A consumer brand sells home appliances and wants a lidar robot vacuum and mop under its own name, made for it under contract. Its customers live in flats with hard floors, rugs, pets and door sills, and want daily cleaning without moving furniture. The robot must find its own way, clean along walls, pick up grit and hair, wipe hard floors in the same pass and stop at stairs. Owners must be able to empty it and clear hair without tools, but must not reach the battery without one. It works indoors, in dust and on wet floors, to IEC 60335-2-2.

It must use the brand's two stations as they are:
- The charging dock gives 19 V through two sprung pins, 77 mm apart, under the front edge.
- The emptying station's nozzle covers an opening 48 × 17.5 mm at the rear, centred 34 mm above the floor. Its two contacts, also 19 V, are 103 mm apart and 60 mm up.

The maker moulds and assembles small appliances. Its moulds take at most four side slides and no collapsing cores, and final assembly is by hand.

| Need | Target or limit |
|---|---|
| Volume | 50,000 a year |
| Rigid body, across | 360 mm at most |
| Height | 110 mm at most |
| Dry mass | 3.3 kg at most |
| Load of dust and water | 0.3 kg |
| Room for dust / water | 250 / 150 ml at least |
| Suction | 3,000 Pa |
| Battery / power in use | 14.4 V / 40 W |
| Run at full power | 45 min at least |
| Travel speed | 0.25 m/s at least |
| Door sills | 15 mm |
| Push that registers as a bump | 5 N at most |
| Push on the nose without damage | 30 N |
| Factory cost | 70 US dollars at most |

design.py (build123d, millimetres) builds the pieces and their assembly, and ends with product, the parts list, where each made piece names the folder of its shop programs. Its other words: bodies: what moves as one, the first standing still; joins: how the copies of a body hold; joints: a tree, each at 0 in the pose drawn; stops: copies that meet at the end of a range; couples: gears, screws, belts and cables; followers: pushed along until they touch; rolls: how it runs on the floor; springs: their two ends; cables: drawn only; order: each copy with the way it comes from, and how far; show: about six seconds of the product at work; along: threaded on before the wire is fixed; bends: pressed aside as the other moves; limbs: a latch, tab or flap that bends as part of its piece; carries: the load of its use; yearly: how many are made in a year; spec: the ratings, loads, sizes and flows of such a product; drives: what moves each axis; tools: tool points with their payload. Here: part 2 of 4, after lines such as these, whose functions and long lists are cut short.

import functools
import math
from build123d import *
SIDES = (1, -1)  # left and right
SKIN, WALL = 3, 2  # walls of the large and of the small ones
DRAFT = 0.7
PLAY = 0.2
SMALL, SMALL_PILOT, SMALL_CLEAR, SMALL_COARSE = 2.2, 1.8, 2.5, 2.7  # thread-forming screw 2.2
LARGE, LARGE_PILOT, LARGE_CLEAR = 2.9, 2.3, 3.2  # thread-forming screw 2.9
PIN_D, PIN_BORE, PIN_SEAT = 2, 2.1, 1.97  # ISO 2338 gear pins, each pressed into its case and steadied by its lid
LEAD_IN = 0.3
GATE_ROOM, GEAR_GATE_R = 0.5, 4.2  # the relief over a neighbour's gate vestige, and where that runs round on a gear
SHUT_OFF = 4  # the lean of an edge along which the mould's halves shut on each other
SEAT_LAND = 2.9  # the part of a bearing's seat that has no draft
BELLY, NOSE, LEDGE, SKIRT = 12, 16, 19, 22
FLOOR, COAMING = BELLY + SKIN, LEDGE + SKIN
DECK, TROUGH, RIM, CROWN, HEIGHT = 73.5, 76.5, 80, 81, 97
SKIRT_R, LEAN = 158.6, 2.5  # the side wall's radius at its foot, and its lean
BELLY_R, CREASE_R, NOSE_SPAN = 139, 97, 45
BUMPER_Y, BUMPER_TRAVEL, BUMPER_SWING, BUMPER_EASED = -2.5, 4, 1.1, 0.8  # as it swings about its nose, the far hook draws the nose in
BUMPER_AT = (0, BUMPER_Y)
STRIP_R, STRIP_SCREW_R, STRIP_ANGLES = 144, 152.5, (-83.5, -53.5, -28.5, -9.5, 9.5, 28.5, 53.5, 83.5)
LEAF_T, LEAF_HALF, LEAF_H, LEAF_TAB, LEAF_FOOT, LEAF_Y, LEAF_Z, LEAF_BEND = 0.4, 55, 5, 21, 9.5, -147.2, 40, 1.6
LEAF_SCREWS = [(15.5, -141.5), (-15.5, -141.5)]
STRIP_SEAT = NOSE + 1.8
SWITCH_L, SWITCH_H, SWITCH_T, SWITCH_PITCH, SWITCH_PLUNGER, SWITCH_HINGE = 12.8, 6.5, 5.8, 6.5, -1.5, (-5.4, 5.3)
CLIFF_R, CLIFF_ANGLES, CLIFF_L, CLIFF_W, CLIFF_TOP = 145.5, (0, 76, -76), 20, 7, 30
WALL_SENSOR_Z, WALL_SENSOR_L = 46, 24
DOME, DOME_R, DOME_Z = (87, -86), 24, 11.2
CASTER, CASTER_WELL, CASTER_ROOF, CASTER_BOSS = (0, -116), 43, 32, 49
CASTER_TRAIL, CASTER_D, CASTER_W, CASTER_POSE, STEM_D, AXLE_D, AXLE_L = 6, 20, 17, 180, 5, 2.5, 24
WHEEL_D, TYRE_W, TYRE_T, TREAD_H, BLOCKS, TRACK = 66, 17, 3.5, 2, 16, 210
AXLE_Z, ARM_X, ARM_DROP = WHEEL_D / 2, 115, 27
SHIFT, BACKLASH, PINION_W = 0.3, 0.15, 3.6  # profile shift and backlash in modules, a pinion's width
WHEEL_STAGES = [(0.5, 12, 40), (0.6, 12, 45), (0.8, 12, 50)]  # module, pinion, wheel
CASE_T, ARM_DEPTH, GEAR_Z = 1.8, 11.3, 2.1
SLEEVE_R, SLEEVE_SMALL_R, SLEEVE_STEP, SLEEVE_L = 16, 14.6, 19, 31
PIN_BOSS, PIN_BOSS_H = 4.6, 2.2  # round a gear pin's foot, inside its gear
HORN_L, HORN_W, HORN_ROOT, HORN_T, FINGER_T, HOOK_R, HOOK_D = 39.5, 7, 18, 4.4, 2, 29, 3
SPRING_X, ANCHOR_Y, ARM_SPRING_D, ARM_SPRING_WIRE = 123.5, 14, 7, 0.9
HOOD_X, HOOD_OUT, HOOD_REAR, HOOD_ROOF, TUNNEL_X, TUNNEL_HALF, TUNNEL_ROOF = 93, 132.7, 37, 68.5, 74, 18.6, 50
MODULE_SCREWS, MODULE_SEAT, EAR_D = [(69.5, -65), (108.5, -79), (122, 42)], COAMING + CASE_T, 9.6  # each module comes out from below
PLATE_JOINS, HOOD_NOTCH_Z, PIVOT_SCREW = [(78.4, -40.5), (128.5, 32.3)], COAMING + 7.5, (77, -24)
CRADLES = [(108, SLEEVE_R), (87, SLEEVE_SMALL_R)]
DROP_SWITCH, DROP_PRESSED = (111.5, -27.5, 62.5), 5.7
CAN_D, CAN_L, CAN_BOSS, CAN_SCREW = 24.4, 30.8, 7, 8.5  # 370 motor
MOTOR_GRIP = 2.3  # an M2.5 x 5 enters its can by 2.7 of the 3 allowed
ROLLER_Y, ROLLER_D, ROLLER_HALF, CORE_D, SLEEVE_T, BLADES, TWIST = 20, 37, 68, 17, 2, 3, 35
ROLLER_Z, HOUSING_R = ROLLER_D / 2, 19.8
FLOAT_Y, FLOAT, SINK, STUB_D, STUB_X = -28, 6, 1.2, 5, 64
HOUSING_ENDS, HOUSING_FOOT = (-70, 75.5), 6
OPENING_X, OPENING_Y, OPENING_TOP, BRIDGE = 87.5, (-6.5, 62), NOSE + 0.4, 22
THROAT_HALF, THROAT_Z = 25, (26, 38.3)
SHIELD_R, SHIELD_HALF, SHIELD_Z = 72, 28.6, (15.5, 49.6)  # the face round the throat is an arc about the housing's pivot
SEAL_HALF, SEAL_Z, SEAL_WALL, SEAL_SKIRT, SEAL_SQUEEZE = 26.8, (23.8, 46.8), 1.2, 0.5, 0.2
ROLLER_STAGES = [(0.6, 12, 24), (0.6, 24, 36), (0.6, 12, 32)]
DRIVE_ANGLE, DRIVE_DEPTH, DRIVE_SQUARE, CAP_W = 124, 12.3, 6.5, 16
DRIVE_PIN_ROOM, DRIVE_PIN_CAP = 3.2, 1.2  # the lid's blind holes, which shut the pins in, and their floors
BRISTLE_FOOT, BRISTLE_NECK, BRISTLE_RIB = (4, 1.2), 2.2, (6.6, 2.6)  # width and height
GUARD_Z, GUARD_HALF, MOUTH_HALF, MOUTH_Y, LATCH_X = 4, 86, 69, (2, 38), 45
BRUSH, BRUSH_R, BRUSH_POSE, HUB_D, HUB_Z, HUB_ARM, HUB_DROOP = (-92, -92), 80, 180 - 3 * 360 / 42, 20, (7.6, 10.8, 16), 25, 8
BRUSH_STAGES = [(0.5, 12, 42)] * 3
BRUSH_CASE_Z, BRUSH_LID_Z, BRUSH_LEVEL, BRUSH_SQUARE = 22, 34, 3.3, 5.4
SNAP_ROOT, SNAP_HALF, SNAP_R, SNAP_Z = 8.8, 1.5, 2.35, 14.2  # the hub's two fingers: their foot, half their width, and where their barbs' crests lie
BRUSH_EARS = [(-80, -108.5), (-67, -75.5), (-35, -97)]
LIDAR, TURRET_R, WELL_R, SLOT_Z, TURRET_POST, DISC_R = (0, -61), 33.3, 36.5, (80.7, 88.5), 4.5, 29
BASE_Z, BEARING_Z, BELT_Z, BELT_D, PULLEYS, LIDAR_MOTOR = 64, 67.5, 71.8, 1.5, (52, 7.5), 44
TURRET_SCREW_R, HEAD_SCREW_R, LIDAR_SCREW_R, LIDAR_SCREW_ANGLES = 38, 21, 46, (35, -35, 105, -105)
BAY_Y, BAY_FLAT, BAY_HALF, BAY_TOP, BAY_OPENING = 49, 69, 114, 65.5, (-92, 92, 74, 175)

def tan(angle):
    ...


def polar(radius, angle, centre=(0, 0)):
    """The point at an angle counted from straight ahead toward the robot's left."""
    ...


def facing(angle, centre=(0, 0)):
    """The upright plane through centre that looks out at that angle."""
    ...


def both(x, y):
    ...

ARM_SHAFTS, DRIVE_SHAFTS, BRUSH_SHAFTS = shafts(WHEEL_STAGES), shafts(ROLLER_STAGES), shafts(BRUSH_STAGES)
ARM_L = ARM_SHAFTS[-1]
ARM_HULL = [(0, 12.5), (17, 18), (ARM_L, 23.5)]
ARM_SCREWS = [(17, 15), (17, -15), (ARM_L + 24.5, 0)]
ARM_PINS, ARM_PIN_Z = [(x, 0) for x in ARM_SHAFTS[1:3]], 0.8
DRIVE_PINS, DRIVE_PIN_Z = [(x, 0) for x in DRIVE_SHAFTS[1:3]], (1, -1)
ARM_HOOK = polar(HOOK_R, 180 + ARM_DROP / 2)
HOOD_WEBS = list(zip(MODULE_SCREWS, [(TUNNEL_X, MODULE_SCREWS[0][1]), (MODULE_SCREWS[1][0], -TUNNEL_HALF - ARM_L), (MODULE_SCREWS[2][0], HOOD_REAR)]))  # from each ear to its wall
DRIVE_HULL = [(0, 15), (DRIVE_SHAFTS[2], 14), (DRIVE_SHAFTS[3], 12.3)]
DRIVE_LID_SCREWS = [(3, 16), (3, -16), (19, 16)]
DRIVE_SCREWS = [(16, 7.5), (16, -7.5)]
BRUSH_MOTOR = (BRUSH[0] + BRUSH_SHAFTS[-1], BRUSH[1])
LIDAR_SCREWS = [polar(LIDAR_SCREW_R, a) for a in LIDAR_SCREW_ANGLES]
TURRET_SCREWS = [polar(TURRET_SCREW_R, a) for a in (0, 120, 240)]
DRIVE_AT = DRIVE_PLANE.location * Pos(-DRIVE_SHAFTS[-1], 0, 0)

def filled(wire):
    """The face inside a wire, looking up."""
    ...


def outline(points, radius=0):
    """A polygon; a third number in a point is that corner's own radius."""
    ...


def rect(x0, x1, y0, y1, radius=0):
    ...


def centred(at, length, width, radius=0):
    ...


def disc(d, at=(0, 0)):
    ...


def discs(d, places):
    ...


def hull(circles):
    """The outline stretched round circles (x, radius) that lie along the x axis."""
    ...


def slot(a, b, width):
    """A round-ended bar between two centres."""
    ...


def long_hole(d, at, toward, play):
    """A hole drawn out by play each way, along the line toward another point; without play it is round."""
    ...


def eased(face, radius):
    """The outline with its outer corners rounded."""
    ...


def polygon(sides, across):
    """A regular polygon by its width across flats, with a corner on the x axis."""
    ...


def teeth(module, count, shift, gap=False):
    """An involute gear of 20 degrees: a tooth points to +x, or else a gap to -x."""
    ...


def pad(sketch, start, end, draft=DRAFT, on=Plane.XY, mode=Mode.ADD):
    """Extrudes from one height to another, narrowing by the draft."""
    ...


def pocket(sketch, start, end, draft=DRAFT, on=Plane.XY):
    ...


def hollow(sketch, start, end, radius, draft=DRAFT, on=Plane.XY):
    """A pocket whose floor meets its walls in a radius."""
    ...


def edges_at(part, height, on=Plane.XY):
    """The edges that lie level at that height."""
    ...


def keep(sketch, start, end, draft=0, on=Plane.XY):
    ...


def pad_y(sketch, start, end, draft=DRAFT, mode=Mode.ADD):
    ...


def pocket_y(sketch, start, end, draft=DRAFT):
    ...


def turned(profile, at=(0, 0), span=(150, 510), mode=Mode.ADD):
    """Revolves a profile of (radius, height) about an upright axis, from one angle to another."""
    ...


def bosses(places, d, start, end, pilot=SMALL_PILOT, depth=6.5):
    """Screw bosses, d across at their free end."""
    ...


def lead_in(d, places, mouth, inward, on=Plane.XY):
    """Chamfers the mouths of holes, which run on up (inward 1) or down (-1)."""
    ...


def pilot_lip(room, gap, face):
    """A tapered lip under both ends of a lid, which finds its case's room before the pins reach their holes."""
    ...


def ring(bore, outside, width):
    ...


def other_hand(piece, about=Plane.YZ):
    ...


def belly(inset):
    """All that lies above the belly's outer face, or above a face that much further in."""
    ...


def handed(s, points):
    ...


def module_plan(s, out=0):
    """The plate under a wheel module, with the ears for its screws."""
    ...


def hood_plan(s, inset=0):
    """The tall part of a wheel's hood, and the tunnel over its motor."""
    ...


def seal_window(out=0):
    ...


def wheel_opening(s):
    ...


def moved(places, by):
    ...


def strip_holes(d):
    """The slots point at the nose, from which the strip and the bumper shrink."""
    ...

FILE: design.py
def make_bumper_strip():
    with BuildPart() as strip:
        turned([(STRIP_R, NOSE), (SKIRT_R - 4, NOSE, 2), (SKIRT_R - 0.3, SKIRT - 1.6), (SKIRT_R - 0.2, SKIRT), (SKIRT_R - 2.2, SKIRT), (SKIRT_R - 2.3, SKIRT - 1), (SKIRT_R - 5, NOSE + WALL), (STRIP_R, NOSE + WALL)], BUMPER_AT, (-99.5, 99.5))
        pad(strip_holes(7.2), NOSE + 1.5, LEDGE - PLAY, 0)
        pad(strip_holes(4.9), NOSE + 1.5, SKIRT)
        pocket(strip_holes(4.6), NOSE, STRIP_SEAT, 0)
        pocket(strip_holes(SMALL_COARSE), SKIRT, STRIP_SEAT)
        pocket([Rot(0, 0, s * 65.5) * centred((0, -CLIFF_R + 2), 34, 16, 3) for s in SIDES], NOSE, SKIRT, -DRAFT)  # the wheel modules pass here
        pocket([slot((x, y), (x, y - BUMPER_TRAVEL), 2 * DOME_R + 1) for x, y in both(*DOME)], NOSE, SKIRT, -DRAFT)
        pocket([Pos(0, -2) * Rot(0, 0, a) * centred((0, -CLIFF_R + 4), CLIFF_L + 10, 18, 3) for a in CLIFF_ANGLES], NOSE, SKIRT, -DRAFT)
    return strip.part


def make_bumper_spring():
    outer = LEAF_BEND + LEAF_T
    with BuildPart() as leaf:
        pad(outline([(LEAF_FOOT, 0), (LEAF_FOOT, LEAF_T), (LEAF_T, LEAF_T, LEAF_BEND), (LEAF_T, outer + 1), (0, outer + 1), (0, 0, outer)]), -LEAF_TAB, LEAF_TAB, 0, Plane.YZ)
        pad_y(rect(-LEAF_HALF, LEAF_HALF, outer + 1, outer + 1 + LEAF_H, 1), 0, LEAF_T, 0)
        pocket(discs(SMALL_CLEAR, moved(LEAF_SCREWS, (0, -LEAF_Y))), 0, LEAF_T, 0)
    return leaf.part


def make_switch_case():
    with BuildPart() as case:
        pad(rect(-SWITCH_L / 2, SWITCH_L / 2, -1.5, SWITCH_H - 1.5, 0.4), 0, SWITCH_T, 0)
        pocket(discs(2, both(SWITCH_PITCH / 2, 0)), 0, SWITCH_T, 0)
        pocket(centred((SWITCH_PLUNGER, 3.8), 1.7, 2.8), SWITCH_T / 2 - 0.85, SWITCH_T / 2 + 0.85, 0)
        pocket(disc(1.3, SWITCH_HINGE), SWITCH_T / 2 - 1.7, SWITCH_T / 2 + 1.7, 0)
        pad([centred((x, -3.25), 0.5, 3.5) for x in (-5.08, 0, 5.08)], SWITCH_T / 2 - 0.6, SWITCH_T / 2 + 0.6, 0)
    return case.part


def make_switch_lever():
    with BuildPart() as lever:
        for shape in (disc(1.2), rect(0, 10.8, -0.15, 0.15)):
            pad(Pos(*SWITCH_HINGE) * Rot(0, 0, 12.5) * shape, SWITCH_T / 2 - 1.6, SWITCH_T / 2 + 1.6, 0)
    return lever.part


def make_cliff_sensor():
    with BuildPart() as sensor:
        pad(centred((0, 0), CLIFF_L - 0.1, CLIFF_W - 0.1), 0, 11, 0)
        pad([centred((x, 0), 8, CLIFF_W - 2.4, 1) for x in (4.5, -4.5)], 0, -1.2, 0)  # lenses
    return sensor.part


def make_wall_sensor():
    with BuildPart() as sensor:
        pad(centred((0, 0), WALL_SENSOR_L - 0.2, 6), 0, 8, 0)
        pad_y(discs(5, both(5, 4)), -3, -4.5, 0)
    return sensor.part


# Motors, bearings and screws: bought


def can_motor(d, length, boss, boss_h, screw, thread, shaft):
    """A brushed motor's can, its face on z = 0 and its threads along y."""
    with BuildPart() as can:
        pad(disc(d), 0, -length, 0)
        fillet(can.edges().group_by(Axis.Z)[-1], 0.8)
        pad(disc(boss), 0, boss_h, 0)
        pocket(disc(shaft + 0.04), boss_h, -3, 0)
        pocket(discs(thread, [(0, screw), (0, -screw)]), 0, -4, 0)
        pad([centred((x, 0), 0.4, 2.4) for x in (d / 3, -d / 3)], -length, -length - 2.5, 0)  # terminals
    return can.part


def rod(d, start, end, edge=0.2):
    with BuildPart() as part:
        pad(disc(d), start, end, 0)
        chamfer(part.edges().filter_by(GeomType.CIRCLE), edge)
    return part.part


def make_brush_motor():
    return can_motor(CAN_D, CAN_L, CAN_BOSS, 1.5, CAN_SCREW, 2.5, 2)


def make_wheel_motor():
    with BuildPart() as motor:
        add(make_brush_motor())
        pad(disc(21), -CAN_L - 1.5, -CAN_L - 3, 0)  # Hall board
        pad(disc(12), -CAN_L, -CAN_L - 6.5, 0)  # magnet disc under its cap
    return motor.part


def make_motor_shaft():
    return rod(2, -2.9, 6)


def make_roller_motor():
    return can_motor(27.7, 37.8, 10, 2, 8, 2.5, 2.3)


def make_roller_motor_shaft():
    return rod(2.3, -2.9, 12)


def make_lidar_motor():
    return can_motor(CAN_D, 12.3, 6, 1.2, CAN_SCREW, 2, 2)


def make_lidar_motor_shaft():
    return rod(2, -2.9, 8)


def screw(d, length, head, height, point):
    with BuildPart() as part:
        turned([(0, -length), (d / (8 if point else 2.6), -length), (d / 2, -length + (0.8 * d if point else 0.25)), (d / 2, 0), (head / 2, 0), (head / 2, height * 0.55), (head / 3, height), (0, height)])
        for recess in (centred((0, 0), head / 2, head / 8), centred((0, 0), head / 8, head / 2)):
            pocket(recess, height, height * 0.4, 0)
    return part.part


def make_small_screw():
    return screw(SMALL, 6.5, 4.2, 1.8, True)


def make_long_screw():
    return screw(SMALL, 9.5, 4.2, 1.8, True)


def make_large_screw():
    return screw(LARGE, 9.5, 5.5, 2.4, True)


def make_motor_screw():
    return screw(2.5, 5, 5, 2.1, False)


def make_lidar_motor_screw():
    return screw(2, 4, 4, 1.6, False)


def make_gear_pin():
    return rod(PIN_D, 0, 14, 0.35)


def make_long_gear_pin():
    return rod(PIN_D, 0, 16, 0.35)


# Gears: their teeth, pins and journals run in silicone grease


def gate_groove(at, face, inward):
    """A ring in a lid (inward 1) or a floor (-1), in which the vestige of a gear's gate runs free."""
    turned([(GEAR_GATE_R + r, face + inward * depth) for r, depth in ((-1.7, 0), (-1.5, GATE_ROOM), (1.5, GATE_ROOM), (1.7, 0))], at, mode=Mode.SUBTRACT)


def gear(rows, bore, recess=0):
    """Toothed rows (module, teeth, shift, gap, from, to) on one bore, hollow underneath for the boss of its pin."""
    with BuildPart() as part:
        for module, count, shift, gap, start, end in rows:
            pad(teeth(module, count, shift, gap), start, end, 0)
        pocket(disc(bore), -20, 20, 0)
        if recess:
            pocket(disc(PIN_BOSS + 0.6), 0, recess, 0)
        lead_in(bore, [(0, 0)], recess, 1)
    return part.part


def make_motor_pinion():
    module, count, _ = WHEEL_STAGES[0]
    return gear([(module, count, SHIFT, False, 0, PINION_W)], 1.96)


def make_wheel_gear_1():
    (m1, _, wheel), (m2, pinion, _) = WHEEL_STAGES[:2]
    return gear([(m1, wheel, -SHIFT, True, 0, 3.2), (m2, pinion, SHIFT, False, 3.2, 9)], PIN_BORE, PIN_BOSS_H - 0.1)


def make_wheel_gear_2():
    (m2, _, wheel), (m3, pinion, _) = WHEEL_STAGES[1:]
    return gear([(m3, pinion, SHIFT, False, 0, 5.6), (m2, wheel, -SHIFT, True, 5.6, 9)], PIN_BORE, PIN_BOSS_H - 0.1)


WHEEL_HEX, WHEEL_SEAT = 6.6, -15
HEX_END = WHEEL_SEAT + 2.2 + GATE_ROOM  # its gate stays clear of the wheel's floor


def make_wheel_output_gear():
    module, _, count = WHEEL_STAGES[2]
    with BuildPart() as part:
        pad(teeth(module, count, -SHIFT, True), GEAR_Z, GEAR_Z + 5, 0)
        pocket(disc(32), GEAR_Z + 5, GEAR_Z + 2.4, 0)
        pad(disc(10), GEAR_Z, 0, 0)
        pad(disc(8.02), 0, -5, 0)  # seat of the 688 bearing
        pad(polygon(6, WHEEL_HEX), -5, HEX_END, 0.5)
        pad(disc(6.1), GEAR_Z + 2.4, ARM_DEPTH + 1.5, 0.5)
        pocket(disc(LARGE_PILOT), HEX_END, -3.5, 0.5)
        pocket(disc(3), ARM_DEPTH + 1.5, -1.5, 0.5)
    return part.part


def make_roller_pinion():
    module, count, _ = ROLLER_STAGES[0]
    return gear([(module, count, SHIFT, False, 0, PINION_W + 1)], 2.26)


def make_roller_idler():
    module, _, count = ROLLER_STAGES[0]
    return gear([(module, count, -SHIFT, True, 0, 4)], PIN_BORE)


def make_roller_gear():
    (module, _, wheel), (_, pinion, _) = ROLLER_STAGES[1:]
    return gear([(module, pinion, SHIFT, False, 0, 5.8), (module, wheel, SHIFT, False, 5.8, 9.8)], PIN_BORE)

def make_roller_socket():
    module, _, count = ROLLER_STAGES[2]
    with BuildPart() as part:
        pad(teeth(module, count, -SHIFT, True), 2.2, 6.2, 0)
        pad(disc(12), 2.2, -1.5, 0.5)
        pad(disc(3), 6.2, DRIVE_DEPTH + 1.7, 0.5)
        pocket(polygon(4, DRIVE_SQUARE + 0.3), -1.5, 4, 0.5)
    return part.part


def make_brush_gear():
    module, pinion, wheel = BRUSH_STAGES[0]
    return gear([(module, pinion, SHIFT, False, 0, BRUSH_LEVEL + 0.2), (module, wheel, -SHIFT, True, BRUSH_LEVEL + 0.2, 2 * BRUSH_LEVEL - 0.2)], PIN_BORE)


BRUSH_GEAR_Z = BRUSH_CASE_Z + 1.8


def make_brush_shaft():
    module, _, count = BRUSH_STAGES[0]
    with BuildPart() as part:
        pad(teeth(module, count, -SHIFT, True), BRUSH_GEAR_Z, BRUSH_GEAR_Z + 3, 0)
        pad(disc(8), BRUSH_GEAR_Z, HUB_Z[2], 0.5)
        pad(polygon(4, BRUSH_SQUARE), HUB_Z[2], HUB_Z[1], 0.5)
        pad(disc(4), BRUSH_GEAR_Z + 3, BRUSH_LID_Z + 1.4, 0.5)
        pocket(disc(1.8), HUB_Z[1], BRUSH_GEAR_Z, 0.5)  # cores the shaft out
        notch = [(SNAP_R - 0.15, SNAP_Z + 0.08), (SNAP_R + 0.65, SNAP_Z - 0.72), (SNAP_R + 0.65, SNAP_Z + 1), (SNAP_R - 0.15, SNAP_Z + 1)]
        pocket([outline(handed(s, notch)) for s in SIDES], -SNAP_HALF - 0.3, SNAP_HALF + 0.3, 0, facing(45))  # the hub's barbs snap in here; two side slides form these
    return part.part


# Wheel modules


def drop_finger():
    """It stands level when the arm has dropped, and presses the switch's lever over the last four degrees."""
    low, tip = DROP_SWITCH[2] + 1 - AXLE_Z, DROP_SWITCH[1] + ARM_L - DROP_PRESSED
    return Rot(0, 0, ARM_DROP) * outline([(8, low - 3), (tip - 7, low), (tip, low, 1.5), (tip, low + 3.6, 1.5), (8, low + 3.6)])


def make_left_arm():
    horn = Rot(0, 0, ARM_DROP / 2)
    with BuildPart() as arm:
        pad(hull(ARM_HULL), 0, ARM_DEPTH)
        edge = [(HORN_ROOT / 2, 8), (HORN_W / 2, HOOK_R + 1.5), (HORN_W / 2, HORN_L)]
        pad(horn * outline(edge + [(-x, y) for x, y in edge[::-1]]), 0, HORN_T, 0.5)  # the stop
        pad(drop_finger(), 0, FINGER_T, 0)
        hollow(hull([(x, r - 1.8) for x, r in ARM_HULL]), ARM_DEPTH, CASE_T, 0.8)
        pad(disc(HOOK_D, ARM_HOOK), HORN_T, ARM_DEPTH)
        rib = [(0.4 - HORN_W / 2, 11), (-1.3, 11), (-1.3, HOOK_R - 0.8), (0, HOOK_R - 0.8), (0, HOOK_R + 0.8), (0.4 - HORN_W / 2, HOOK_R + 0.8)]
        pad(horn * outline(rib), HORN_T, SPRING_X - ARM_X - ARM_SPRING_WIRE)  # backs the spring's peg
        bosses(ARM_SCREWS, 5.2, 0, ARM_DEPTH)
        pad(disc(2 * SLEEVE_R), 0, CASE_T, 0)
        pad(disc(2 * SLEEVE_R), 0, -SLEEVE_STEP, 0.9)
        pad(disc(2 * SLEEVE_SMALL_R + 0.18), -SLEEVE_STEP, -SLEEVE_L, 0.9)
        pocket(disc(CAN_D + 1), -SLEEVE_L, 0)
        pad(disc(20.5, (ARM_L, 0)), 0, -5)
        fillet(edges_at(arm, 0).sort_by_distance((ARM_L, 0, 0))[0], CASE_T / 2)
        pocket(disc(15.92, (ARM_L, 0)), -SEAT_LAND, 0, 0)  # seat of the 688 bearing
        pocket(disc(16.4, (ARM_L, 0)), -5, -SEAT_LAND, 3)
        pad(discs(5, [(0, CAN_SCREW), (0, -CAN_SCREW)]), CASE_T, MOTOR_GRIP, 0)
        pocket([disc(13.6, (ARM_L, 0)), disc(CAN_BOSS + 0.1)], 0, CASE_T, 0)
        pocket(discs(2.7, [(0, CAN_SCREW), (0, -CAN_SCREW)]), 0, MOTOR_GRIP, 0)
        pad(discs(PIN_BOSS, ARM_PINS), CASE_T, CASE_T + PIN_BOSS_H, 0)
        pocket(discs(PIN_D - 0.02, ARM_PINS), CASE_T + PIN_BOSS_H, ARM_PIN_Z, 0)  # glass-filled, it bears less interference
        lead_in(PIN_D - 0.02, ARM_PINS, CASE_T + PIN_BOSS_H, -1)
        gate_groove(ARM_PINS[0], CASE_T, -1)
    return arm.part


def make_right_arm():
    return other_hand(make_left_arm(), Plane.XZ)


def make_arm_lid():
    with BuildPart() as lid:
        pad(hull([(x, r - 0.15) for x, r in ARM_HULL]), ARM_DEPTH, ARM_DEPTH + CASE_T, 0)
        pad(discs(5.2, ARM_SCREWS), ARM_DEPTH, ARM_DEPTH + CASE_T, 0)
        pad(disc(9.6, (ARM_L, 0)), ARM_DEPTH, ARM_DEPTH + 3.8)
        pad(disc(5), ARM_DEPTH, ARM_DEPTH + 3.8)  # runs against the hood
        pocket(discs(SMALL_COARSE, ARM_SCREWS), ARM_DEPTH, ARM_DEPTH + CASE_T, 0)
        pocket([disc(6.2, (ARM_L, 0)), disc(2.4)], ARM_DEPTH, ARM_DEPTH + 2.2, 0)
        pad(discs(5.4, ARM_PINS), ARM_DEPTH, ARM_DEPTH + 3.8)
        for out, end, taper in ((0, 3.8, 0), (2 * LEAD_IN, LEAD_IN, 45)):  # open through, for a pin of any length; the first pin's is a slot toward the second
            pocket([long_hole(PIN_D + 0.05 + out, *ARM_PINS, 0.25), disc(PIN_D + 0.05 + out, ARM_PINS[1])], ARM_DEPTH, ARM_DEPTH + end, taper)
        lead_in(6.2, [(ARM_L, 0)], ARM_DEPTH, 1)
        gate_groove(ARM_PINS[1], ARM_DEPTH, 1)
        add(pilot_lip(hull([(x, r - 1.8) for x, r in ARM_HULL]), (4, 46), ARM_DEPTH))
    return lid.part


RIM_R, TYRE_MID = WHEEL_D / 2 - TREAD_H - TYRE_T, TRACK / 2 - ARM_X


def rim_face():
    """The rim with its ridge, over which the tyre is moulded."""
    return [(RIM_R + out, TYRE_MID + along) for out, along in ((-0.1, -TYRE_W / 2), (0, -1), (0.7, 0), (0, 1), (-0.1, TYRE_W / 2))]


def make_wheel():
    a, b, root = TYRE_MID - TYRE_W / 2, TYRE_MID + TYRE_W / 2, WALL / 2
    with BuildPart() as wheel:
        turned([(0, WHEEL_SEAT), (5.1, WHEEL_SEAT), (5.2, TYRE_MID - 1, root), (RIM_R - 2.1, TYRE_MID - 1, root), (RIM_R - 1.9, a), *rim_face(), (RIM_R - 1.9, b), (RIM_R - 2.1, TYRE_MID + 1, root), (12.8, TYRE_MID + 1, root), (12.6, b), (11.2, b), (11, TYRE_MID + 1, root), (5.2, TYRE_MID + 1, root), (5.1, -5), (0, -5)])
        pad([Rot(0, 0, k * 60) * rect(4.8, RIM_R - 1.5, -0.6, 0.6) for k in range(6)], TYRE_MID - 1, TYRE_MID - 4, 0)  # spokes
        pocket(polygon(6, WHEEL_HEX + 0.1), -5, WHEEL_SEAT + 2, 0.5)
        pocket(disc(LARGE_CLEAR), WHEEL_SEAT, WHEEL_SEAT + 2, 0)
    return wheel.part


def make_tyre():
    a, b, pitch = TYRE_MID - TYRE_W / 2, TYRE_MID + TYRE_W / 2, 360 / BLOCKS
    with BuildPart() as tyre:
        turned([*rim_face(), (WHEEL_D / 2 - 0.2, b, 1), (WHEEL_D / 2, TYRE_MID), (WHEEL_D / 2 - 0.2, a, 1)])
        gap = outline([(-2.2, -RIM_R - TYRE_T), (2.2, -RIM_R - TYRE_T), (3.2, -WHEEL_D / 2 - 1), (-3.2, -WHEEL_D / 2 - 1)])
        for row, edge in enumerate((a, b)):  # two staggered rows of blocks
            pocket([Rot(0, 0, (k + row / 2) * pitch) * gap for k in range(BLOCKS)], edge, TYRE_MID)
    return tyre.part


SPRING_Y, SPRING_Z = ARM_HOOK[0] - ARM_L, AXLE_Z + ARM_HOOK[1]


def horn_slot():
    reach = (HOOD_ROOF + CASE_T - AXLE_Z) * tan(ARM_DROP / 2) + HORN_W / 2 / math.cos(math.radians(ARM_DROP / 2))
    return rect(ARM_X - 0.3, SPRING_X, -ARM_L - reach, -ARM_L + reach)


def switch_tray(out=0):
    x, y, _ = DROP_SWITCH
    return rect(x - 7.6 - out, x + 6.6 + out, y - 8.4 - out, y + 6.5 + out)


def finger_slot():
    """The arm's finger comes through here into the switch's tray."""
    return rect(ARM_X - 0.5, ARM_X + FINGER_T + 0.5, -ARM_L, DROP_SWITCH[1] - 5)


def spring_window():
    return rect(SPRING_X - 3.9, SPRING_X + 5, SPRING_Y - 5, ANCHOR_Y + 9, 1)


def hood_notches(s=1, out=0):
    """These core out the hood's corners, over the bosses for its plate."""
    return [rect(s * (x - way * (1 + out)), s * (x + way * 7), y - 1 - out, y + 7) for (x, y), way in zip(PLATE_JOINS, (-1, 1))]


def make_left_hood():
    roof, floor, root = HOOD_ROOF + CASE_T, DROP_SWITCH[2], CASE_T / 2
    with BuildPart() as hood:
        for plan, top in zip(hood_plan(1), (HOOD_ROOF, TUNNEL_ROOF)):
            pad(plan, COAMING, top + CASE_T, 0.6)
        pad([slot(*ends, EAR_D - 1) for ends in HOOD_WEBS], COAMING, MODULE_SEAT, 0)  # these ears bear up on the chassis
        pocket(discs(LARGE_CLEAR, MODULE_SCREWS), COAMING, MODULE_SEAT, 0)
        for plan, top in zip(hood_plan(1, CASE_T), (HOOD_ROOF, TUNNEL_ROOF)):
            hollow(eased(plan, 1.5), COAMING, top, root, 0.6)
        with BuildPart():
            for (x, y), top, dx, dy in zip(PLATE_JOINS, (TUNNEL_ROOF, HOOD_ROOF), (-3.8, 3.4), (3.4, 4)):
                pad(rect(x - math.copysign(2.8, dx), x + dx, y - 2.8, y + dy, 1), top + 1, COAMING, 0.5)
            keep(hood_plan(1, 1), COAMING, roof, 0.6)
        for notch, top in zip(hood_notches(), (TUNNEL_ROOF, HOOD_ROOF)):
            pocket(notch, top + CASE_T, HOOD_NOTCH_Z, 0.5)
        pad(discs(4.7, PLATE_JOINS), COAMING, COAMING - 1.2, 5)  # pilots for the plate
        pocket(discs(SMALL_PILOT, PLATE_JOINS), COAMING - 1.2, COAMING + 6, 0.5)
        for x, r in CRADLES:
            with BuildPart():
                pad(rect(x, x + 2.4, -ARM_L - TUNNEL_HALF + 1, -ARM_L + TUNNEL_HALF - 1), TUNNEL_ROOF, AXLE_Z + 2)
                pocket(disc(2 * r + 0.1, (-ARM_L, AXLE_Z)), x - 1, x + 4, 0, Plane.YZ)
        pad(switch_tray(1.5), HOOD_ROOF, floor - CASE_T)
        pocket(switch_tray(), roof, floor)
        pocket(finger_slot(), floor - CASE_T, roof, 0.5)
        pad(discs(2.06, moved(both(SWITCH_PITCH / 2, 0), DROP_SWITCH)), floor, floor + 2.9, 0)
        pocket(horn_slot(), HOOD_ROOF - root, roof, 0)  # its ends stop the arm
        pocket(spring_window(), HOOD_ROOF - root, roof, 0)  # the spring is hooked on through this
        with BuildPart():  # the spring's eye drops into a notch
            pad(rect(SPRING_X - 1.2, SPRING_X + 1.2, ANCHOR_Y - HOOK_D / 2, HOOD_REAR - 1.4), SPRING_Z - 6.5, roof, 0.5)
            pocket(rect(SPRING_X - 2, SPRING_X + 2, ANCHOR_Y + HOOK_D / 2, ANCHOR_Y + 4), roof, SPRING_Z - ARM_SPRING_WIRE / 2, 0.5)
        pocket(rect(TUNNEL_X + 2.5, TUNNEL_X + 10, -ARM_L - 6, -ARM_L + 6, 1), TUNNEL_ROOF + CASE_T, TUNNEL_ROOF - root, 0)  # the motor's lead and its plug
    return hood.part


def plate_room():
    with BuildPart() as room:
        pad(module_plan(1, -CASE_T), COAMING, BELLY)
        add(belly(SKIN), mode=Mode.INTERSECT)
    return room.part


def make_left_plate():
    with BuildPart() as plate:
        pad(module_plan(1), COAMING, DOME_Z - 1, 0.55)
        add(belly(0), mode=Mode.INTERSECT)
        with BuildPart(mode=Mode.SUBTRACT):
            add(plate_room())
            pocket(discs(EAR_D - 0.8, MODULE_SCREWS) + discs(7.4, PLATE_JOINS), BELLY, COAMING)
        pad([centred((x + 1.5, -ARM_L), 3, 2 * r - 2) for x, r in CRADLES], FLOOR - 1, 24.5)
        for x, r in CRADLES:
            pocket(disc(2 * r + 0.2, (-ARM_L, AXLE_Z)), x - 1, x + 4, 0, Plane.YZ)
        pocket(wheel_opening(1), DOME_Z, COAMING + 1, 0.6)
        rise = [(-math.sqrt(r**2 - (HOOD_OUT - WALL / 2) ** 2), z) for r, z in ((BELLY_R, BELLY), (BELLY_R + 2, LEDGE))]
        pocket(outline([*rise, (-ARM_L, LEDGE), (-ARM_L, BELLY)]), HOOD_OUT - 2 * WALL, HOOD_OUT, 0, Plane.YZ)  # the outer wall ends in a land where the belly rises across it
        pocket(discs(6.2, MODULE_SCREWS), DOME_Z, COAMING - CASE_T)
        pocket(discs(4.7, PLATE_JOINS), DOME_Z, COAMING - 2.6)
        pocket(discs(LARGE_CLEAR, MODULE_SCREWS) + discs(SMALL_CLEAR, PLATE_JOINS), COAMING - 3, COAMING, 0)
        pocket(discs(4.8, PLATE_JOINS), COAMING, COAMING - 1.2, 0)
    return plate.part


def make_right_plate():
    return other_hand(make_left_plate())


PIVOT_REACH = math.dist(PIVOT_SCREW, (STUB_X + 1.8, FLOAT_Y))


def make_pivot_cap():
    with BuildPart() as cap:  # its peg shuts the cradle of the roller's pivot
        pad(hull([(0, 4), (PIVOT_REACH, 1.5)]), 0, WALL, 0)
        pad(disc(6.2), 0, 8.5)
        pad(disc(2.8, (PIVOT_REACH, 0)), 0, ROLLER_Z + STUB_D / 2 + 0.15 - MODULE_SEAT - WALL)
        pocket(disc(LARGE_PILOT), 0, 8.5, 0.5)
    return cap.part


def make_right_hood():
    return other_hand(make_left_hood())


ARM_SPRING_L = ANCHOR_Y - SPRING_Y - HOOK_D


def make_arm_spring():
    return ring(ARM_SPRING_D - 2 * ARM_SPRING_WIRE, ARM_SPRING_D, ARM_SPRING_L)


# Caster

SWIVEL_TOP, SWIVEL_ROOF = CASTER_ROOF - 2.5, CASTER_D + 1
STEM_HEAD, STEM_NECK, STEM_L = 7, 4.1, 30.5
STEM_GROOVE = [CASTER_BOSS - SWIVEL_ROOF - z for z in (1.9, 0)]


def swivel_profile(inset):
    return [(0, 4 + inset), (19.6 - inset, 4 + inset, 13 - inset), (20.4 - inset, SWIVEL_TOP), (0, SWIVEL_TOP)]


def roller_pocket(out=0):
    return centred((0, CASTER_TRAIL), CASTER_W + 1 + 2 * out, CASTER_D + 1.6 + 2 * out, 4.5 + out)


def swivel_body(inset):
    """The dome; its leading side is a skid of 45 degrees, which rides up a sill."""
    foot = -6.3 + inset * math.sqrt(2)
    with BuildPart() as body:
        turned(swivel_profile(inset))
        pocket(outline([(foot + 4, 0), (foot - 26, 30), (foot - 26, 0)]), -25, 25, 0, Plane.YZ)
    return body.part


def make_caster_swivel():
    with BuildPart() as swivel:
        add(swivel_body(0))
        with BuildPart(mode=Mode.SUBTRACT):
            add(swivel_body(1.8))
            pocket(roller_pocket(1.8), 0, SWIVEL_ROOF + 1.8)
        pad(disc(STEM_D + 6), SWIVEL_ROOF + 1, CASTER_ROOF)
        pocket(disc(STEM_D + 0.35), SWIVEL_ROOF, CASTER_ROOF, 0.5)
        pocket(disc(STEM_HEAD + 0.5), SWIVEL_ROOF, SWIVEL_ROOF + 1.3, 0)
        pocket(roller_pocket(), 0, SWIVEL_ROOF)
        pocket(disc(AXLE_D - 0.08, (CASTER_TRAIL, CASTER_D / 2)), -25, 25, 0, Plane.YZ)
    return swivel.part


def make_caster_roller():
    r, half = CASTER_D / 2, CASTER_W / 2
    with BuildPart() as roller:
        with BuildSketch(Plane.XZ):
            with BuildLine():
                ThreePointArc((r - 2, -half), (r, 0), (r - 2, half))
                Polyline((r - 2, half), (0, half), (0, -half), (r - 2, -half))
            make_face()
        revolve(axis=Axis.Z)
        for s in SIDES:
            turned([(3, s * half), (r - 3.6, s * half), (r - 3.8, s), (3.2, s)], mode=Mode.SUBTRACT)
            pocket(disc(AXLE_D + 0.35), s * half, 0, 0.6)
    return roller.part


def make_caster_axle():
    return rod(AXLE_D, 0, AXLE_L, 0.25)


def stem_profile():
    r = STEM_D / 2
    return [(0, 0), (STEM_HEAD / 2, 0), (STEM_HEAD / 2, 1), (r, 1), (r, STEM_L - 1), (r - 0.6, STEM_L), (0, STEM_L)]


def make_caster_stem():
    with BuildPart() as stem:
        turned(stem_profile())
        low, high = STEM_GROOVE
        turned([(STEM_NECK / 2, low), (3, low), (3, high), (STEM_NECK / 2, high)], mode=Mode.SUBTRACT)  # the chassis' fingers snap in here
    return stem.part


# Main roller


def arch(radius, foot, lean):
    """The housing's section: round above the roller's axis, with legs that lean out by lean."""
    a, b = ROLLER_Y - radius, ROLLER_Y + radius
    top = Edge.make_three_point_arc((b, ROLLER_Z), (ROLLER_Y, ROLLER_Z + radius), (a, ROLLER_Z))
    corners = [(a, ROLLER_Z), (a - lean, foot), (b + lean, foot), (b, ROLLER_Z)]
    return filled(Wire([top, *(Edge.make_line(p, q) for p, q in zip(corners, corners[1:]))]))


def drive_screw_places():
    return [tuple((DRIVE_AT * Pos(*at)).position)[1:] for at in DRIVE_SCREWS]


def drive_dowel():
    return tuple((DRIVE_AT * Pos(*DRIVE_PINS[1])).position)[1:]


SHIELD_FRONT = 35.2


def shield_arc(out=0):
    return disc(2 * (SHIELD_R + out), (FLOAT_Y, ROLLER_Z))


def throat(out):
    return rect(-THROAT_HALF - out, THROAT_HALF + out, THROAT_Z[0] - out, THROAT_Z[1] - 0.3 + out, 2 + out)


CAP_SLOT_TOP = ROLLER_Z + CAP_W / 2 + 0.05


def cap_slot():
    return centred((HOUSING_ENDS[1] + WALL / 2, ROLLER_Y), WALL + 2, CAP_W + 0.7)


def make_roller_housing():
    a, b = HOUSING_ENDS
    wide = 2 * (HOUSING_R + WALL) + 2
    with BuildPart() as housing:
        pad(arch(HOUSING_R + WALL, HOUSING_FOOT, -0.2), a - WALL, b + WALL, 0, Plane.YZ)
        for at, y in ((p, p[0]) for p in drive_screw_places()):  # bosses for the gear case
            pad(rect(a - WALL, a + 5.3, y - 2.8, y + 2.8), ROLLER_Z, at[1] + 2.4, 0.55)
        with BuildPart(mode=Mode.INTERSECT):
            for end in (0, 50):
                pad(rect(a - WALL, b + WALL, -20, 60), ROLLER_Z, end, 0.55)
        with BuildPart():  # the throat, and the shield that slides on the seal at any height of the roller
            pad_y(throat(2.2), ROLLER_Y + 2, BAY_Y, 0.6)
            pad(rect(-SHIELD_HALF, SHIELD_HALF, SHIELD_FRONT, BAY_Y), ROLLER_Z, SHIELD_Z[1], 0.55)
            pad(rect(-SHIELD_HALF, SHIELD_HALF, ROLLER_Y + HOUSING_R + 1, BAY_Y), ROLLER_Z, SHIELD_Z[0], 0)
            keep(shield_arc(), -BAY_HALF, BAY_HALF, 0, Plane.YZ)
        for s in SIDES:  # arms and pivots
            pad(outline([(FLOAT_Y - 3.5, NOSE + 1.1), (FLOAT_Y + 2, NOSE + 0.7), (0, NOSE + 1), (0, ROLLER_Z + 3), (FLOAT_Y - 3.5, ROLLER_Z + 3)]), s * (STUB_X - 4), s * STUB_X, 0, Plane.YZ)
            pad(disc(STUB_D, (FLOAT_Y, ROLLER_Z)), s * STUB_X, s * (STUB_X + 3.2), 0, Plane.YZ)
        pad([centred((s * LATCH_X, ROLLER_Y), 12, wide - 0.4) for s in SIDES], ROLLER_Z, ROLLER_Z - 2.5, 0)  # catches for the guard
        with BuildPart(mode=Mode.SUBTRACT):
            pad(arch(HOUSING_R, 0, 0.3), a - 1, b + 1, 0, Plane.YZ)
            keep(rect(a - 0.2, b + 0.2, -20, 60), 0, 50, 0.55)
        pocket_y(throat(0.2), BAY_Y, ROLLER_Y + 1.5, 0.6)
        pocket([disc(13, (ROLLER_Y, ROLLER_Z)), disc(PIN_BOSS + 0.1, drive_dowel())], a - WALL - 1, a + 1, 0, Plane.YZ)
        pocket(discs(SMALL_PILOT, drive_screw_places()), a - WALL - 1, a + 3.8, 0.5, Plane.YZ)
        pocket(cap_slot(), 0, CAP_SLOT_TOP, 0.6)
    return housing.part


SEAL_FLANGE, SEAL_LIP = BAY_Y - 0.1, 0.6


def make_throat_seal():
    with BuildPart() as seal:  # it sits in the bay's wall, and its thin rim lies on the housing's shield
        pad_y(seal_window(0.05), SEAL_FLANGE, SEAL_FLANGE - 2.9, 0)
        pad_y(seal_window(0.05), SEAL_FLANGE - 2.9, SHIELD_FRONT, 0.6)
        pad_y(seal_window(1.2), SEAL_FLANGE, SEAL_FLANGE - SEAL_LIP, 0)
        pocket_y(seal_window(-SEAL_WALL), SEAL_FLANGE, SHIELD_FRONT, -1)
        pocket_y(seal_window(0.05 - SEAL_SKIRT), SEAL_FLANGE - 2.9, SHIELD_FRONT, 0.6)  # a skirt of 40 Shore A, which lays over and lets the housing float
        pocket(shield_arc(-SEAL_SQUEEZE), -BAY_HALF, BAY_HALF, 0, Plane.YZ)
    return seal.part


def make_roller_case():
    with BuildPart() as case:
        pad(hull(DRIVE_HULL), 0, DRIVE_DEPTH)
        bosses(DRIVE_LID_SCREWS, 5, 0, DRIVE_DEPTH)
        hollow(hull([(x, r - 1.7) for x, r in DRIVE_HULL]), DRIVE_DEPTH, WALL, 0.7)
        pad(disc(5, (DRIVE_SHAFTS[1], 0)), WALL, 7.8)
        pad(discs(5, [(0, 8), (0, -8)]), WALL, MOTOR_GRIP, 0)
        pocket([disc(10.1), disc(12.2, (DRIVE_SHAFTS[3], 0))] + discs(SMALL_CLEAR, DRIVE_SCREWS), 0, WALL, 0)
        pocket(discs(2.7, [(0, 8), (0, -8)]), 0, MOTOR_GRIP, 0)
        pad(disc(PIN_BOSS, DRIVE_PINS[1]), 0, -WALL + 0.1, 0)  # also a dowel in the housing's end
        for at, top, foot in zip(DRIVE_PINS, (7.8, WALL), DRIVE_PIN_Z):
            pocket(disc(PIN_SEAT, at), top, foot, 0)
            lead_in(PIN_SEAT, [at], top, -1)
    return case.part


def make_roller_lid():
    with BuildPart() as lid:
        for plan in (hull([(x, r - 0.15) for x, r in DRIVE_HULL]), discs(5, DRIVE_LID_SCREWS)):
            pad(plan, DRIVE_DEPTH, DRIVE_DEPTH + CASE_T, 0)
        pad(disc(6, (DRIVE_SHAFTS[3], 0)), DRIVE_DEPTH, DRIVE_DEPTH + CASE_T + 1.2, 0)  # takes the roller's thrust
        pocket(discs(SMALL_CLEAR, DRIVE_LID_SCREWS) + [disc(3.05, (DRIVE_SHAFTS[3], 0))], DRIVE_DEPTH, DRIVE_DEPTH + CASE_T, 0)
        pad(discs(5.4, DRIVE_PINS), DRIVE_DEPTH, DRIVE_DEPTH + DRIVE_PIN_ROOM + DRIVE_PIN_CAP, 0)
        pocket(discs(PIN_D + 0.05, DRIVE_PINS), DRIVE_DEPTH, DRIVE_DEPTH + DRIVE_PIN_ROOM, 0)
        lead_in(PIN_D + 0.05, DRIVE_PINS, DRIVE_DEPTH, 1)
        lead_in(3.05, [(DRIVE_SHAFTS[3], 0)], DRIVE_DEPTH, 1)
        gate_groove(DRIVE_PINS[1], DRIVE_DEPTH, 1)
        for d, x, face in ((7, 0, DRIVE_DEPTH), (2.1, DRIVE_SHAFTS[3], DRIVE_DEPTH + CASE_T)):  # these clear the gates of the pinion and of the drive gear's journal
            pocket(disc(d, (x, 0)), face, face + GATE_ROOM, 0)
        add(pilot_lip(hull([(x, r - 1.7) for x, r in DRIVE_HULL]), (-3, 42), DRIVE_DEPTH))
    return lid.part


CORE_HALF = ROLLER_HALF + 1
SLEEVE_RELIEF, RELIEF_D = 5, CORE_D + 2 * GATE_ROOM + 0.2


def make_roller_core():
    with BuildPart() as core:  # its z runs toward the drive
        pad(disc(CORE_D), -CORE_HALF, CORE_HALF, 0)
        pad(polygon(4, DRIVE_SQUARE), CORE_HALF, CORE_HALF + 6.6, 0.5)
        pocket(disc(12.92), -CORE_HALF, 4 - CORE_HALF, 0)  # seat of the 695 bearing
        lead_in(12.92, [(0, 0)], -CORE_HALF, 1)
        pocket(disc(12), 4 - CORE_HALF, CORE_HALF - 2.5, 0.5)
        pocket(disc(3), CORE_HALF + 6.6, CORE_HALF - 0.5, 0.5)
    return core.part


def twisted(sections, hand):
    return [Solid.extrude_linear_with_rotation(f, (0, 0, 0), (0, 0, ROLLER_HALF), hand * TWIST) for f in sections]


BRISTLE_ROOT = CORE_D / 2 + SLEEVE_T - 0.3


def bristle_section(out=0):
    """A strip's foot, neck and bristles."""
    (width, height), neck = BRISTLE_FOOT, BRISTLE_NECK / 2 + out
    half = [(BRISTLE_ROOT, width / 2 + out), (BRISTLE_ROOT + height, width / 2 + out), (BRISTLE_ROOT + height + 0.3, neck), (BRISTLE_ROOT + BRISTLE_RIB[1] + 0.3, neck), (ROLLER_D / 2 - 0.2, 1.8)]
    return outline(half + [(r, -y) for r, y in half[::-1]])


def blade_sleeve(hand, relieved=False):
    with BuildPart() as sleeve:
        pad(disc(CORE_D + 2 * SLEEVE_T), 0, ROLLER_HALF, 0)
        add(twisted([Rot(0, 0, k * 360 / BLADES) * outline([(9.5, -1), (ROLLER_D / 2 - 0.05, -0.5), (ROLLER_D / 2 - 0.05, 0.5), (9.5, 1)]) for k in range(BLADES)], hand))
        turns, (width, height) = [Rot(0, 0, (k + 0.5) * 360 / BLADES) for k in range(BLADES)], BRISTLE_RIB
        add(twisted([turn * rect(9, BRISTLE_ROOT + height, -width / 2, width / 2) for turn in turns], hand))
        add(twisted([turn * bristle_section(-0.05) for turn in turns], hand), mode=Mode.SUBTRACT)  # a keyed channel for each bristle strip
        pocket(disc(CORE_D - 0.6), 0, ROLLER_HALF, 0)
        if relieved:
            pocket(disc(RELIEF_D), ROLLER_HALF, ROLLER_HALF - SLEEVE_RELIEF, 0)  # clears the core's gate
    return sleeve.part


def bristle_row(hand):
    with BuildPart() as row:
        add(twisted([bristle_section()], hand))
    return row.part


def make_right_blades():
    return blade_sleeve(-1, relieved=True)  # the outer ends lead, and carry the dirt to the middle


def make_left_blades():
    return blade_sleeve(1)


def make_right_bristles():
    return bristle_row(-1)


def make_left_bristles():
    return bristle_row(1)


CAP_END = HOUSING_ENDS[1] + 3.5


def make_roller_cap():
    with BuildPart() as cap:
        pad(centred((0, 0), CAP_W, CAP_W, 2), -CAP_END, -CORE_HALF - 0.5, 0.5)
        pocket(centred((0, 0), CAP_W - 4, CAP_W - 4, 1), -CAP_END, -CORE_HALF - 2.5)
        pad(disc(7), -CORE_HALF - 0.5, -CORE_HALF, 0)
        pad(disc(5.04), -CORE_HALF, 4 - CORE_HALF, 0)
        chamfer(cap.edges().group_by(Axis.Z)[-1], LEAD_IN)
        pocket(disc(3), -CORE_HALF - 2.5, 4 - CORE_HALF)
        pocket(centred((0, 0), 6, 1.1), 4 - CORE_HALF, -CORE_HALF)  # slit, it pulls off with 10 N for clearing hair
    return cap.part


HOOK_Y, HOOK_FOOT = HOUSING_R + WALL + 0.95, (ROLLER_Z + 0.02 - HOUSING_FOOT) * tan(SHUT_OFF) - 0.12


def hook_window(x, s):
    return rect(x - 6, x + 6, ROLLER_Y + s * (HOOK_Y - 1.8), ROLLER_Y + s * (HOOK_Y + HOOK_FOOT))

def make_roller_guard():
    front, rear = OPENING_Y[0] + 0.8, OPENING_Y[1] - 2
    with BuildPart() as guard:
        pad(rect(-GUARD_HALF, GUARD_HALF, front, rear, 3), HOUSING_FOOT, GUARD_Z, 0)
        chamfer(guard.edges().group_by(Axis.Z)[0], 1)
        pad(rect(-GUARD_HALF + 3, GUARD_HALF - 3, rear - 1.8, rear), HOUSING_FOOT, BELLY - 1.5)
        fillet(edges_at(guard, HOUSING_FOOT).sort_by_distance((0, rear - 1.8, HOUSING_FOOT))[0], 0.9)
        for s in SIDES:
            pad(outline([(4, GUARD_Z), (14, 1.8, 20), (32, 1.8, 20), (46, GUARD_Z)]), s * (MOUTH_HALF + 3), s * (MOUTH_HALF + 6), 0, Plane.YZ)  # skids
        pocket(rect(-MOUTH_HALF, MOUTH_HALF, *MOUTH_Y, 1.5), GUARD_Z, HOUSING_FOOT, 0)
        # Above the plate
        pad(centred((CORE_HALF + 4, ROLLER_Y), 2, 12), HOUSING_FOOT, ROLLER_Z - CAP_W / 2)
        pad(centred((CAP_END + 1.1, ROLLER_Y), 2, 12), HOUSING_FOOT, ROLLER_Z)
        pad([centred((x - s * (WALL + 1.05), ROLLER_Y + 16), 2, 6) for s, x in zip(SIDES, HOUSING_ENDS)], HOUSING_FOOT, HOUSING_FOOT + 3)  # locate it on the housing's ends
        for x in (LATCH_X, -LATCH_X):
            for s in SIDES:
                y = lambda out: ROLLER_Y + s * (HOOK_Y + out)
                pocket(hook_window(x, s), GUARD_Z, HOUSING_FOOT, 0)
                with BuildPart():
                    pad(outline([(y(HOOK_FOOT), HOUSING_FOOT), (y(HOOK_FOOT + 1.6), HOUSING_FOOT), (y(1.3), ROLLER_Z + 2.9), (y(0.2), ROLLER_Z + 2.9), (y(-0.75), ROLLER_Z + 1), (y(-0.75), ROLLER_Z + 0.65), (y(-0.12), ROLLER_Z + 0.02)]), x - 6, x + 6, 0, Plane.YZ)  # its ramp lets go at 12 N
                    keep(centred((x, y(0)), 10, 10), HOUSING_FOOT, 30, DRAFT)
    return guard.part


def lip_section():
    return [(MOUTH_Y[1] + y, z) for y, z in ((9, GUARD_Z), (1, GUARD_Z), (-2.5, 1), (-1.6, 0.4), (1.6, GUARD_Z - 1.2), (9, GUARD_Z - 1.2))]


def make_guard_lip():
    with BuildPart() as lip:
        pad(outline(lip_section()), -MOUTH_HALF, MOUTH_HALF, 0, Plane.YZ)
    return lip.part


# Side brush


def brush_plan(inset):
    return slot(BRUSH, BRUSH_MOTOR, 26.4 - 2 * inset)


def brush_ears():
    return [slot(at, (min(at[0], BRUSH_MOTOR[0]), BRUSH[1]), 6) for at in BRUSH_EARS]


def brush_shaft_at(k):
    return BRUSH_MOTOR[0] - BRUSH_SHAFTS[k], BRUSH[1]


BRUSH_PINS, BRUSH_PIN_Z = [brush_shaft_at(k) for k in (1, 2)], (BRUSH_CASE_Z - 0.7, BRUSH_CASE_Z - 1.8)
BRUSH_PIN_CAP, BRUSH_CAP_CLEAR = 1, 0.6  # the lid's wall over each pin, and the first one's distance from the motor


def make_brush_case():
    floor = BRUSH_GEAR_Z - 0.1
    with BuildPart() as case:
        pad(brush_plan(0), BRUSH_LID_Z, BRUSH_CASE_Z)
        pad(brush_ears(), BRUSH_LID_Z, BRUSH_LID_Z - WALL, 0)
        hollow(brush_plan(1.6), BRUSH_LID_Z, floor, 0.6)
        pad(disc(11.6, BRUSH), BRUSH_CASE_Z, BRUSH_CASE_Z - 4)
        pad(disc(4.4, brush_shaft_at(1)), floor, floor + BRUSH_LEVEL)
        pocket(disc(8.2, BRUSH), floor, BRUSH_CASE_Z - 4, 0.5)
        for at, top, foot in zip(BRUSH_PINS, (floor + BRUSH_LEVEL, floor), BRUSH_PIN_Z):
            pad(disc(PIN_BOSS, at), BRUSH_CASE_Z, foot - 0.9, 0)
            pocket(disc(PIN_SEAT, at), top, foot, 0)
            lead_in(PIN_SEAT, [at], top, -1)
        pocket(discs(SMALL_CLEAR, BRUSH_EARS), BRUSH_LID_Z - WALL, BRUSH_LID_Z, 0)
    return case.part


def make_brush_lid():
    top = BRUSH_LID_Z + CASE_T
    with BuildPart() as lid:
        pad(brush_plan(0), BRUSH_LID_Z, top, 0)
        pad(brush_ears(), BRUSH_LID_Z, top, 0)
        pad(disc(4.2, brush_shaft_at(2)), BRUSH_LID_Z, BRUSH_GEAR_Z + 2 * BRUSH_LEVEL)
        holes = moved([(0, CAN_SCREW), (0, -CAN_SCREW)], BRUSH_MOTOR)
        pad(discs(5, holes), BRUSH_LID_Z, top - MOTOR_GRIP, 0)
        pocket(discs(2.7, holes), top - MOTOR_GRIP, top, 0)
        pocket([disc(CAN_BOSS + 0.1, BRUSH_MOTOR), disc(4.05, BRUSH)] + discs(SMALL_CLEAR, BRUSH_EARS), BRUSH_LID_Z, top, 0)
        for at, end in zip(BRUSH_PINS, (top, top - BRUSH_PIN_CAP)):  # both pins are shut in: the first by a cap, the second by its blind hole
            pocket(disc(PIN_D + 0.05, at), BRUSH_GEAR_Z, end, 0)
        x, y = BRUSH_PINS[0]
        pad(rect(x - PIN_BOSS / 2, BRUSH_MOTOR[0] - CAN_D / 2 - BRUSH_CAP_CLEAR, y - PIN_BOSS / 2, y + PIN_BOSS / 2, 0.5), top, top + BRUSH_PIN_CAP, 0)
        for d, at, mouth in ((PIN_D + 0.05, BRUSH_PINS[0], BRUSH_LID_Z), (PIN_D + 0.05, BRUSH_PINS[1], BRUSH_GEAR_Z + 2 * BRUSH_LEVEL), (4.05, BRUSH, BRUSH_LID_Z)):
            lead_in(d, [at], mouth, 1)
        add(pilot_lip(brush_plan(1.6), (BRUSH[0] + 4, BRUSH_MOTOR[0] + 4), BRUSH_LID_Z))
    return lid.part


TUFT_D = 2.6
HUB_ARM_PLANE = Plane(Pos(0, 0, sum(HUB_Z[:2]) / 2 + HUB_D / 2 * tan(HUB_DROOP)) * Rot(0, HUB_DROOP, 0))
TUFT_PLANE = Plane(HUB_ARM_PLANE.origin, HUB_ARM_PLANE.z_dir, HUB_ARM_PLANE.x_dir)
TUFT_ROWS = [(25.2, 7.05, 2.3, 2.3), (35, 4.4, 3.6, 2.4), (49, 2.1, 5.4, 2.2), (63, 1.3, 7.8, 2), (BRUSH_R - 0.3, 1.1, 10.5, 1.8)]  # radius, height, width, thickness


def make_brush_hub(drilled=True):
    low, high, top = HUB_Z
    section = lambda r, half: TUFT_PLANE.offset(r) * outline([(2, 0.3 - half), (0, -half), (-2, 0.3 - half), (-2, half - 0.3), (0, half), (2, half - 0.3)])
    with BuildPart() as hub:
        for k in range(3):
            loft([Rot(0, 0, k * 120) * section(*row) for row in ((7, 3.6), (14, 2.6), (HUB_ARM, 2.3))], ruled=True)
        keep(disc(3 * HUB_ARM), 0, high)
        for end in (low, high):
            pad(disc(HUB_D), (low + high) / 2, end, 12)
        pad(disc(10), high, top - GATE_ROOM)  # it seats on the square's end, so that its gate stands free
        pocket(polygon(4, BRUSH_SQUARE + 0.1), top, high, 0.5)
        turn = Rot(0, 0, 45)  # in line with the square's flats
        pocket(turn * rect(-SNAP_R - 0.65, SNAP_R + 0.65, -SNAP_HALF, SNAP_HALF), low - 1, high + 1, 0)  # the barbs stand over this window
        pocket([turn * rect(s * 2.5, s * 5.3, -SNAP_HALF - 0.7, SNAP_HALF + 0.7) for s in SIDES], top, SNAP_ROOT)  # room for the fingers to bend
        finger = [(SNAP_R + 0.65, SNAP_ROOT), (SNAP_R + 1.85, SNAP_ROOT), (SNAP_R + 1.75, SNAP_Z + 1.1), (SNAP_R + 0.6, SNAP_Z + 1.1), (SNAP_R, SNAP_Z + 0.3), (SNAP_R, SNAP_Z), (SNAP_R + 0.55, SNAP_Z - 0.55)]
        with BuildPart():  # their ramps of 45 degrees let go at about 11 N
            pad([outline(handed(s, finger)) for s in SIDES], -SNAP_HALF, SNAP_HALF, 0, facing(45))
            keep(turn * rect(-6, 6, -SNAP_HALF, SNAP_HALF), SNAP_ROOT, top, DRAFT)
        for k in range(3 if drilled else 0):
            pocket(disc(TUFT_D - 0.1), HUB_ARM + 1, HUB_ARM - 6, 0, Plane(Rot(0, 0, k * 120) * TUFT_PLANE.location))
    return hub.part


def make_brush_tuft():
    strands = [(k / 14 - 0.5, 0.5 if k % 2 else 0.15) for k in range(15)]
    strands += [(u, -v) for u, v in strands[::-1]]
    with BuildPart() as tuft:
        loft([Plane.YZ.offset(r) * outline([(u * w, z + v * t) for u, v in strands]) for r, z, w, t in TUFT_ROWS])
        pad(disc(TUFT_D), HUB_ARM - 6, HUB_ARM + 1, 0, TUFT_PLANE)
    return tuft.part


# Lidar


TURRET_FOOT = BELT_Z + 1.2


def turret_window(k):
    half, (low, high) = math.degrees(TURRET_POST / 2 / TURRET_R), SLOT_Z
    with BuildPart() as opening:
        turned([(TURRET_R - 3, low + 0.2), (TURRET_R + 2, low - 0.1), (TURRET_R + 2, high + 0.1), (TURRET_R - 3, high - 0.2)], span=(k * 120 + half, k * 120 + 120 - half))
        fillet([edge for edge in opening.edges() if abs(edge.length - 5) < 0.1], 1.3)
    return opening.part


def make_turret_cap():
    foot, roof = TURRET_FOOT, HEIGHT - 1.2
    with BuildPart() as cap:
        turned([(TURRET_R + 0.3, foot), (TURRET_R - 0.3, HEIGHT, 0.9), (TURRET_R - 2, HEIGHT), (TURRET_R - 2.8, roof), (0, roof), (0, roof - 1.8), (TURRET_R - 2.3, roof - 1.8, 1), (TURRET_R - 1.8, foot)])
        add([turret_window(k) for k in range(3)], mode=Mode.SUBTRACT)
        pad([slot(at, (at[0] * 0.91, at[1] * 0.91), 4.8) for at in TURRET_SCREWS], foot, TROUGH - 0.5, 0)  # feet
        bosses(TURRET_SCREWS, 4.6, foot, BASE_Z + WALL)
    return cap.part


def make_turret_disc():
    with BuildPart() as top:
        pad(disc(2 * DISC_R), 0, 1, 0)
    return top.part


def make_lidar_base():
    top = BASE_Z + WALL
    with BuildPart() as base:
        pad(disc(70), BASE_Z, top, 0)
        pad(slot((0, 0), (0, LIDAR_MOTOR), 28), BASE_Z, top, 0)
        pad([slot(at, (at[0] * 0.7, at[1] * 0.7), 8) for at in LIDAR_SCREWS + TURRET_SCREWS], BASE_Z, top, 0)
        pad([slot(polar(29, a), polar(LIDAR_SCREW_R - 4, a), 1.8) for a in LIDAR_SCREW_ANGLES], top, top + 2.9, 0)  # ribs that bear a hand on the turret
        pad(disc(23), top, BEARING_Z, 2)
        pad(disc(20.08), BEARING_Z, BEARING_Z + SEAT_LAND, 0)  # seat of the 6804 bearing
        pad(disc(20.08), BEARING_Z + SEAT_LAND, BEARING_Z + 6.5, 4)
        pocket(disc(16), BASE_Z, BEARING_Z + 6.5, 0.5)
        pocket(discs(SMALL_CLEAR, LIDAR_SCREWS + TURRET_SCREWS) + [disc(6.1, (0, LIDAR_MOTOR))] + discs(2.2, both(CAN_SCREW, LIDAR_MOTOR)) + [centred((0, -25.2), 5.2, 8.2)], BASE_Z, top, 0)
    return base.part


def make_lidar_link():
    with BuildPart() as link:  # coil, data receiver and light barrier on their board
        pad(slot((0, 0), (0, -22), 20), BASE_Z - 1, BASE_Z, 0)
        pad(disc(15.76), BASE_Z, BEARING_Z + 6.5, 0)
        pad(centred((0, -25.2), 5, 8), BASE_Z, BASE_Z + 5.6, 0)
        pocket(centred((0, -25.2), 6, 3.2), BASE_Z + 2.4, BASE_Z + 5.6, 0)
    return link.part


def groove(d):
    return [(d / 2 + 1, BELT_Z - 1.3), (d / 2 - BELT_D / 2, BELT_Z - 0.3), (d / 2 - BELT_D / 2, BELT_Z + 0.3), (d / 2 + 1, BELT_Z + 1.3)]
